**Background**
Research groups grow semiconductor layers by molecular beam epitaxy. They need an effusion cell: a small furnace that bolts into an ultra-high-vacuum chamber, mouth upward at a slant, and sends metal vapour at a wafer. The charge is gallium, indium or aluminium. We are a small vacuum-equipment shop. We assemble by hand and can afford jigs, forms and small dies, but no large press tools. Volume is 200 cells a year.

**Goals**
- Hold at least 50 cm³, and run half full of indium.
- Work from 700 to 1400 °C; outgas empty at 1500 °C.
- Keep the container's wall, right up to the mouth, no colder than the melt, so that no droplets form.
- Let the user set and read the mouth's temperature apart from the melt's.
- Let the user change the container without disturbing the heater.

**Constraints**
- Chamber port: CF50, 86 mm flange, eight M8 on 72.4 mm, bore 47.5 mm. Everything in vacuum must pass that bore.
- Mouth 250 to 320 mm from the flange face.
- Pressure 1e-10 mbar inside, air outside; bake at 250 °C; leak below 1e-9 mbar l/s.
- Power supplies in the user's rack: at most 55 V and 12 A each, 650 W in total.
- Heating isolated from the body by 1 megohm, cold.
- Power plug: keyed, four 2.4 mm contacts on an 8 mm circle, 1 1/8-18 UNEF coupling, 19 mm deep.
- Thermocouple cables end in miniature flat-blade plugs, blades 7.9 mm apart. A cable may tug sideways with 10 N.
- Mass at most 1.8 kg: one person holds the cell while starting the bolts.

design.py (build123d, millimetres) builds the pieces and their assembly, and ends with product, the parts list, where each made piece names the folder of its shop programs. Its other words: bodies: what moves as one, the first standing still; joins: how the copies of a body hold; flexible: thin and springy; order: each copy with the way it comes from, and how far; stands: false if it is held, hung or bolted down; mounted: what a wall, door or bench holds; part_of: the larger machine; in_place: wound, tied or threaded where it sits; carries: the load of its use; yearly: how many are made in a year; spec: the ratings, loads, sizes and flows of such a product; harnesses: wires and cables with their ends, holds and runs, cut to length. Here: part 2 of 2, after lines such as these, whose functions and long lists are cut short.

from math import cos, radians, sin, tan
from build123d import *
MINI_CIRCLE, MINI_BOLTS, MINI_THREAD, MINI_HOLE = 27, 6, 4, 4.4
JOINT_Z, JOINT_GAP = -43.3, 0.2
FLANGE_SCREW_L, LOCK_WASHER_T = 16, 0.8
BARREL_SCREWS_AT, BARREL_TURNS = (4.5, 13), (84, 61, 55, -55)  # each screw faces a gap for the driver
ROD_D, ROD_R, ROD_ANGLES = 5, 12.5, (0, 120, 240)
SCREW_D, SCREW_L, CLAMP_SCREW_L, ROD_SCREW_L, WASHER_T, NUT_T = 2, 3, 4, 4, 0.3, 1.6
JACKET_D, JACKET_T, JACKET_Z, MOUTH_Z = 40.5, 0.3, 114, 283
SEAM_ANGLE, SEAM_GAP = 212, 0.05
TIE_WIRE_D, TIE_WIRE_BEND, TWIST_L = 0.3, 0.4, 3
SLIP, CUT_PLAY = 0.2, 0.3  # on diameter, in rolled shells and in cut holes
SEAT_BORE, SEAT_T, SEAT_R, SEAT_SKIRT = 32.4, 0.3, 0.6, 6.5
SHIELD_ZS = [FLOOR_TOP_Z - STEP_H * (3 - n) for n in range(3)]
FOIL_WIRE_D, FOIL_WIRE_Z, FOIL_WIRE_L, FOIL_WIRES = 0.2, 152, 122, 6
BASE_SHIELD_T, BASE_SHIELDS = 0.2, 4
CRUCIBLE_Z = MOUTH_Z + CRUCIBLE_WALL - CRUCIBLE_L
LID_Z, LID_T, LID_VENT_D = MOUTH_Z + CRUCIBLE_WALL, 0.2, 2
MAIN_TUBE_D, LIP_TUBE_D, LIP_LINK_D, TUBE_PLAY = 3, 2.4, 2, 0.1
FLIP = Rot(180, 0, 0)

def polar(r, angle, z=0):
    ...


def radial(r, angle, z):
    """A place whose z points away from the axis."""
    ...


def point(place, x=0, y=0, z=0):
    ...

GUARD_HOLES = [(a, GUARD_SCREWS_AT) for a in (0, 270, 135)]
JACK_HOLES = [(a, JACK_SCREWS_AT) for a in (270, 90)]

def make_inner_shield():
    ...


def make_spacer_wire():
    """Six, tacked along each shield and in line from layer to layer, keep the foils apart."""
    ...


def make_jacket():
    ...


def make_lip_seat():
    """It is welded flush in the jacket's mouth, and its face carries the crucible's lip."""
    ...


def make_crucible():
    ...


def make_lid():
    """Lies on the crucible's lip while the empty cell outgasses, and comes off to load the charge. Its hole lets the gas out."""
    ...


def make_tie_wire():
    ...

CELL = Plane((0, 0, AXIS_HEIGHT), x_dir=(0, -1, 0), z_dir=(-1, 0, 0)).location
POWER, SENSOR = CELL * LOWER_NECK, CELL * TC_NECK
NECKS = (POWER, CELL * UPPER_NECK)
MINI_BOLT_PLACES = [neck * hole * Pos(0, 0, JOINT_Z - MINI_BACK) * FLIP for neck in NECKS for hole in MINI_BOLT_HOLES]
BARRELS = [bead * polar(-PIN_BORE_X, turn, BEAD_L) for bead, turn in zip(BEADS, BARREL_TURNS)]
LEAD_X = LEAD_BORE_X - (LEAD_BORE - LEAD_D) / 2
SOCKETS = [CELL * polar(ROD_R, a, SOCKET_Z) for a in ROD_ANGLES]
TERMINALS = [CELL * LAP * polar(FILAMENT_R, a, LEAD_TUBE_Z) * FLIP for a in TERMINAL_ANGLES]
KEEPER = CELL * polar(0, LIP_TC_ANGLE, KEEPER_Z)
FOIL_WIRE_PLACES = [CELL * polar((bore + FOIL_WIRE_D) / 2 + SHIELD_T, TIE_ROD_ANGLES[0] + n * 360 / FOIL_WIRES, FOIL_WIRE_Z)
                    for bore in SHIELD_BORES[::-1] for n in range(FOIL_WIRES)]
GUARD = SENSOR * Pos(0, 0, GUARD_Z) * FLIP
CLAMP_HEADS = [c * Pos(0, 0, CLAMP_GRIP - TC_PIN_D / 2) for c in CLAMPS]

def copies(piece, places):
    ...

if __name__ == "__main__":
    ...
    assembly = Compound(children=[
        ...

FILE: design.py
        CELL * polar(0, ROD_ANGLES[2], SHIELD_ZS[2]) * make_inner_shield(),  # Inner shield-1
        *copies(make_spacer_wire(), FOIL_WIRE_PLACES),  # Spacer wire
        CELL * polar(0, SEAM_ANGLE, JACKET_Z) * make_jacket(),  # Jacket-1
        CELL * Pos(0, 0, MOUTH_Z - SEAT_T) * FLIP * make_lip_seat(),  # Lip seat-1
        CELL * Pos(0, 0, CRUCIBLE_Z) * make_crucible(),  # Crucible-1
        CELL * Pos(0, 0, LID_Z) * make_lid(),  # Lid-1
        CELL * polar(0, SEAM_ANGLE, LID_Z + LID_T + TIE_WIRE_D / 2) * make_tie_wire(),  # Tie wire-1
    ])


def made(material, finish, *names, **more):
    return {name: {"folder": name.lower().replace(" ", "_"), "material": material, "finish": finish, **more} for name in names}


def thread(male, d, pitch, place, length):
    return {"male": male, "d": d, "pitch": pitch, "from": list(point(place)), "to": list(point(place, z=-length))}


def way(place, x=0, y=0, z=0):
    return list(point(place, x, y, z) - point(place))


def some(name, count, first=1):
    return [f"{name}-{n}" for n in range(first, first + count)]


def put(names, place, travel):
    """A step along the z of a place: from above if travel is positive, else from below."""
    return {"put": [names] if isinstance(names, str) else names, "from": way(place, z=travel / abs(travel)), "travel": abs(travel)}


INNER_BOLT = 10  # it faces the other neck


def bolt_up(first):
    """Washers and screws come in from the side, between flange and cone."""
    return [step for n, place in enumerate(MINI_BOLT_PLACES[first:first + MINI_BOLTS], first + 1) for step in (
        {"group": f"bolt {n}", "steps": [{"put": [f"Flange screw-{n}"]}, put(f"Lock washer-{n}", place, -18)]},
        {"put": [f"@bolt {n}"], "path": [way(place, z=FLANGE_SCREW_L - LOCK_WASHER_T), way(place, y=40) if n == INNER_BOLT else way(place, x=40)]})]


# Each lead is three tantalum strands, twisted and bent by hand with slack for growth.
LEAD_NETS = ("MAIN+", "LIP+", "LIP-", "MAIN-")
LEAD_BENDS = ([(12.8, -6.2, 89), (11.5, -5, 83), (9.6, -4.5, 66), (9.1, -4, 51), (8.8, -6.5, 42)],
              [(9.8, -8.7, 87), (7, -8.2, 78), (5.3, -5.7, 68), (2.7, -6.2, 52), (1.6, -9.3, 41)],
              [(9.8, -11.9, 88), (11, -12.5, 80), (12, -10, 67), (12.7, -10, 51), (12.8, -13.6, 42)],
              [(6.4, -14, 88), (6.5, -16.7, 75), (5.9, -17.1, 58), (5.5, -17.8, 40)])
LEAD_LENGTHS = (72, 72, 71, 70)


def lead(n):
    terminal, barrel = TERMINALS[n], BARRELS[n]
    return {"name": f"Lead {LEAD_NETS[n]}", "after": "Rod screw-6",
            "ends": {"hot": {"on": f"Terminal-{n + 1}", "by": "weld", "at": list(point(terminal)), "out": way(terminal, z=1)},
                     "cold": {"on": f"Barrel-{n + 1}", "by": "screw", "at": list(point(barrel, LEAD_X, 0, BARREL_SCREWS_AT[1] - 2.5)), "out": way(barrel, z=1)}},
            "runs": [{"via": ["hot", LEAD_LENGTHS[n], *[list(point(CELL, *p)) for p in LEAD_BENDS[n]], "cold"], "cover": "twisted", "dressed": True}],
            "cables": [{"kind": "1x0.5 bare tantalum wire grey", "d": 0.8, "from": "hot", "to": "cold", "amps": 3.7}] * 3}  # no insulation


CAGE = [("Long spacer", 13, "Heater ring-5"), ("Long spacer", 10, "Heater ring-4"), ("Short spacer", 4, "Heater ring-3"),
        ("Long spacer", 7, "Heater ring-2"), ("Long spacer", 4, "Foot ring-1"), ("Long spacer", 1, "Heater ring-1")]
SHIELDS = {f"{layer} shield": some("Spacer wire", FOIL_WIRES, n * FOIL_WIRES + 1) for n, layer in enumerate(("Inner", "Middle", "Outer"))}
CLAMP_WAYS = ([(0, 0, 5), (-30, -31, 0)], [(25, 0, 0)], [(-3, 0, 6), (-15, 40, 0)], [(25, 0, 0)])
STEEL, BRIGHT, DRAWN, IVORY = "stainless steel", "#d4d6d9 bright metal", "#a4a7ac bright metal", "#e4dcb0 ceramic"

product = {
    "name": "MBE effusion cell, dual filament",
    "yearly": 200,
    "pieces": {
        **made("stainless steel 316L", STEEL, "Main flange", "Neck", "Feedthrough flange", "Power body", "Sensor body", "Connector shell",
               "Neck flange", "Rod socket"),
        **made("aluminium 6061-T6", "anodised aluminium", "Guard"),
        **made("beryllium copper", "gold", "Barrel"),
        **made("molybdenum", BRIGHT, "Support rod"),
        **made("molybdenum", "nickel", "Power pin"),
        **made("nickel alloy Kovar", BRIGHT, "Seal sleeve"),
        **made("tantalum", BRIGHT, "Jacket", "Lip seat", "Lid", "Outer shield", "Middle shield", "Inner shield", "Base shield", "Base post", "Sensor keeper",
               "Rear plate", "Floor plate", "Tie rod", "Terminal", "Terminal collar", "Shield spacer", "Short spacer", "Long spacer", "Spacer wire"),
        **made("tantalum", DRAWN, "Main filament", "Lip filament", "Tie wire", flexible=True),
        **made("ceramic PBN", "white ceramic", "Crucible", "Heater ring", "Foot ring", "Hot sleeve"),
        **made("ceramic Al2O3", "white ceramic", "Power insulator", "Sensor insulator", "Lead tube", "Spacer disc"),
        **made("ceramic Al2O3", IVORY, "Pin sleeve", "Bead", "Plus sleeve", "Minus sleeve",
               "Main sensor tube", "Main link tube", "Lip sensor tube", "Lip link tube"),
        # a matched pair of extension wires carries the type C voltage on from the clamps to the sockets
        **{name: {"bought": f"type C thermocouple extension wire, {leg} leg, alloy {alloy}, bare 0.8 x 130", "material": f"nickel alloy {alloy}",
                  "finish": "nickel", "grams": 0.55} for name, leg, alloy in (("Plus pin", "positive", 405), ("Minus pin", "negative", 426))},
        # the legs are tungsten with 5% and 26% of rhenium
        "Main thermocouple": {"bought": "type C thermocouple, bare wire 0.3 x 190", "material": "tungsten", "finish": DRAWN, "grams": 0.48, "flexible": True},
        "Lip thermocouple": {"bought": "type C thermocouple, bare wire 0.3 x 280", "material": "tungsten", "finish": DRAWN, "grams": 0.7, "flexible": True},
        "Thermocouple socket": {"bought": "miniature thermocouple socket type C, bakeable to 260 C", "finish": "#c8323a plastic", "grams": 5},
        "Gasket": {"bought": "CF16 copper gasket", "material": "copper OFHC", "finish": "copper", "grams": 2.6},
        "Lock washer": {"bought": "safety washer 4.3 x 7, A2", "material": "stainless steel 304", "finish": "stainless steel", "grams": 0.1},
        "Flange screw": {"bought": "ISO4762 M4x16", "finish": "stainless steel"},
        "Guard screw": {"bought": "ISO4026 M3x4", "finish": "stainless steel"},
        "Socket screw": {"bought": "ISO4026 M3x8", "finish": "stainless steel"},
        "Clamp nut": {"bought": "ISO4032 M2", "finish": "stainless steel"},
        "Clamp washer": {"bought": "ISO7089 M2", "finish": "stainless steel"},
        **{name: {"bought": f"slotted cheese head screw M2x{length}, A4", "material": "stainless steel 316", "finish": "stainless steel",
                  "grams": 0.2, "threads": [thread(True, SCREW_D, 0.4, Pos(), length)]}
           for name, length in (("Barrel screw", SCREW_L), ("Rod screw", ROD_SCREW_L), ("Clamp screw", CLAMP_SCREW_L))},
    },
    "bodies": {"cell": ["Main flange-1"]},
    "joins": [
        # TIG welds, from the vacuum side
        *[[name, "Main flange-1", "weld"] for name in some("Neck", 2) + some("Rod socket", 3)],
        *[[f"Neck flange-{n}", f"Neck-{n}", "weld"] for n in (1, 2)],
        ["Power body-1", "Feedthrough flange-1", "weld"], ["Sensor body-1", "Feedthrough flange-2", "weld"],
        # laser welds through the seats' depth, to spare the brazes beside them
        ["Seal sleeve-1", "Power body-1", "weld"], ["Seal sleeve-2", "Sensor body-1", "weld"], ["Connector shell-1", "Power body-1", "weld"],
        # vacuum brazes on metallised alumina, in a jig that sets the pins' height
        *[[name, "Power insulator-1", "braze"] for name in ["Seal sleeve-1", *some("Power pin", 4)]],
        *[[name, "Sensor insulator-1", "braze"] for name in ["Seal sleeve-2", *some("Plus pin", 2), *some("Minus pin", 2)]],
        # laser welds under argon: shields and posts are only tacked, and the jacket is welded at its two rims
        *[[name, plate, "weld"] for name in some("Base post", 3) for plate in ("Floor plate-1", "Rear plate-1")],
        ["Sensor keeper-1", "Rear plate-1", "weld"], *[[name, f"{shield}-1", "weld"] for shield, wires in SHIELDS.items() for name in wires],
        *[[name, "Floor plate-1", "weld"] for name in (*some("Tie rod", 3), "Inner shield-1", "Middle shield-1", "Outer shield-1")],
        *[[f"Terminal-{n + 1}", f"{heater} filament-1", "weld"] for n, heater in enumerate(("Main", "Lip", "Lip", "Main"))],
        *[[f"Terminal collar-{n}", f"Terminal-{n}", "weld"] for n in range(1, 5)],
        *[["Jacket-1", name, "weld"] for name in ("Rear plate-1", "Lip seat-1")],
        ["Tie wire-1", "Jacket-1", "tie"],
    ],
    "harnesses": [lead(n) for n in range(4)],
    "order": [
        {"group": "power seal", "steps": [
            {"put": ["Seal sleeve-1"]}, put("Power insulator-1", POWER, -10),
            *[step for n in range(1, 5) for step in (
                {"group": f"pin {n}", "steps": [{"put": [f"Power pin-{n}"]}, put(f"Bead-{n + 4}", POWER, -115), put(f"Pin sleeve-{n}", POWER, -110)]},
                put(f"@pin {n}", POWER, 130))]]},
        {"group": "sensor seal", "steps": [
            {"put": ["Seal sleeve-2"]}, put("Sensor insulator-1", SENSOR, -10),
            put(some("Plus sleeve", 2) + some("Minus sleeve", 2), SENSOR, 10), put(some("Plus pin", 2) + some("Minus pin", 2), SENSOR, 125)]},
        # each body is welded to its flange while it is empty; a gauge plug turns the shell's key to the pins
        {"group": "power feedthrough", "steps": [{"put": ["Power body-1"]}, put("Feedthrough flange-1", POWER, 10),
                                                 put("@power seal", POWER, -110), put("Connector shell-1", POWER, -30)]},
        {"group": "sensor feedthrough", "steps": [{"put": ["Sensor body-1"]}, put("Feedthrough flange-2", SENSOR, 10), put("@sensor seal", SENSOR, -110)]},
        {"group": "furnace", "steps": [
            {"put": ["Heater ring-6"]}, put(some("Tie rod", 3), CELL, 140),
            *[step for spacer, first, name in CAGE for step in (put(some(spacer, 3, first), CELL, -140), put(name, CELL, -140))],
            # a mandrel holds the rings, and each filament is bent over a pin run by run as it is threaded; its program gives the final form
            {"put": ["Main filament-1"], "in_place": "threaded"}, {"put": ["Lip filament-1"], "in_place": "threaded"},
            *[put(name, CELL, 125) for name in some("Hot sleeve", 2)],
            *[step for n in (1, 2) for step in (
                {"group": f"lead {n}", "steps": [{"put": [f"Lead tube-{n}"]}, put(some("Terminal", 2, 2 * n - 1), CELL, -75),
                                                 put(some("Terminal collar", 2, 2 * n - 1), CELL, 5)]},
                put(f"@lead {n}", CELL, -25))],
            put(some("Short spacer", 3), CELL, -75),
            *[step for n in range(BASE_SHIELDS, 0, -1)
              for step in (put(f"Base shield-{n}", CELL, -75), put(some("Shield spacer", 3, 3 * n - 2), CELL, -75))],
            put("Floor plate-1", CELL, -75), put(some("Support rod", 3), CELL, -60), put(some("Base post", 3), CELL, -150), put("Rear plate-1", CELL, -120),
            put(["Main sensor tube-1", "Lip sensor tube-1"], CELL, -175),
            {"put": ["Sensor keeper-1"], "path": [way(KEEPER, y=-MAIN_TUBE_D - SLIP), way(KEEPER, x=30)]},
            # the legs are threaded from the junctions' end while the cage is open
            *[step for name in ("Main", "Lip") for step in (put(f"{name} link tube-1", CELL, -100), {"put": [f"{name} thermocouple-1"], "in_place": "threaded"})],
            *[step for shield, wires in SHIELDS.items() for step in (
                {"group": shield, "steps": [{"put": [f"{shield}-1"]}, put(wires, CELL, 135)]}, put(f"@{shield}", CELL, 140))],
            put("Jacket-1", CELL, 175), put("Lip seat-1", CELL, 15)]},
        {"put": ["Main flange-1"]},
        *[put(f"{name}-{n + 1}", NECKS[n], -30) for name in ("Neck", "Neck flange") for n in range(2)],
        put(some("Rod socket", 3), CELL, 10),
        put("Gasket-1", POWER, -10), put("@power feedthrough", POWER, -75), *bolt_up(0),
        put("Gasket-2", SENSOR, -10), put("@sensor feedthrough", SENSOR, -75), *bolt_up(MINI_BOLTS),
        put("Spacer disc-1", POWER, 25),
        *[step for n, barrel in enumerate(BARRELS) for step in (
            put(f"Bead-{n + 1}", barrel, 20),
            {"group": f"barrel {n + 1}", "steps": [{"put": [f"Barrel-{n + 1}"]}, put(some("Barrel screw", 2, 2 * n + 1), barrel * radial(0, 0, 0), 5)]},
            put(f"@barrel {n + 1}", barrel, 20))],
        put("@furnace", CELL, 35),
        *[put(some("Rod screw", 2, 2 * n + 1), socket * radial(0, 0, 0), 5) for n, socket in enumerate(SOCKETS)],
        *[step for n, head in enumerate(CLAMP_HEADS) for step in (
            *[{"put": [name], "path": [way(SENSOR, *move) for move in CLAMP_WAYS[n]]} for name in (*some("Clamp washer", 2, 2 * n + 1), f"Clamp nut-{n + 1}")],
            put(f"Clamp screw-{n + 1}", head, 12))],
        put("Thermocouple socket-1", SENSOR, -15), put("Thermocouple socket-2", SENSOR, -30), put("Guard-1", SENSOR, -60),
        *[put(f"Guard screw-{n + 1}", GUARD * radial(0, *hole), 8) for n, hole in enumerate(GUARD_HOLES)],
        *[put(f"Socket screw-{n + 1}", GUARD * radial(0, *hole), 10) for n, hole in enumerate(JACK_HOLES)],
        put("Crucible-1", CELL, 125), put("Lid-1", CELL, 10), {"put": ["Tie wire-1"], "in_place": "tied"},
    ],
    "carries": [{"on": ["Crucible-1"], "newtons": 2}],  # half full of indium
    "stands": False,
    "mounted": ["Main flange-1"],
    "part_of": "MBE growth chamber",
    "spec": {"mates": [["Main flange-1", "CF50 flange", list(point(CELL)), way(CELL, z=1)],
                       *[[f"{name}-{n + 1}", "CF16 flange", list(point(neck, z=JOINT_Z - out * JOINT_GAP / 2)), way(neck, z=out)]
                         for n, neck in enumerate(NECKS) for name, out in (("Neck flange", -1), ("Feedthrough flange", 1))],
                       *[[name, "CF16 gasket"] for name in some("Gasket", 2)], ["Connector shell-1", "1 1/8-18 UNEF"],
                       *[[name, "miniature thermocouple socket"] for name in some("Thermocouple socket", 2)]],
             "vacuum": ["Main flange-1", *some("Neck", 2), *some("Neck flange", 2), *some("Feedthrough flange", 2),
                        "Power body-1", "Sensor body-1", "Power insulator-1", "Sensor insulator-1"],
             "wetted": ["Crucible-1"], "meets": ["Ga", "In", "Al"],
             "mbar": 1e-10, "bake_c": 250, "range_c": [700, 1400], "grams": 1585, "size": [414, 84, 84],
             "volts": 55, "watts": 580,  # two supplies, each limited to its filament's current
             "hot": {"Main filament-1": 1650, "Lip filament-1": 1700}},
}
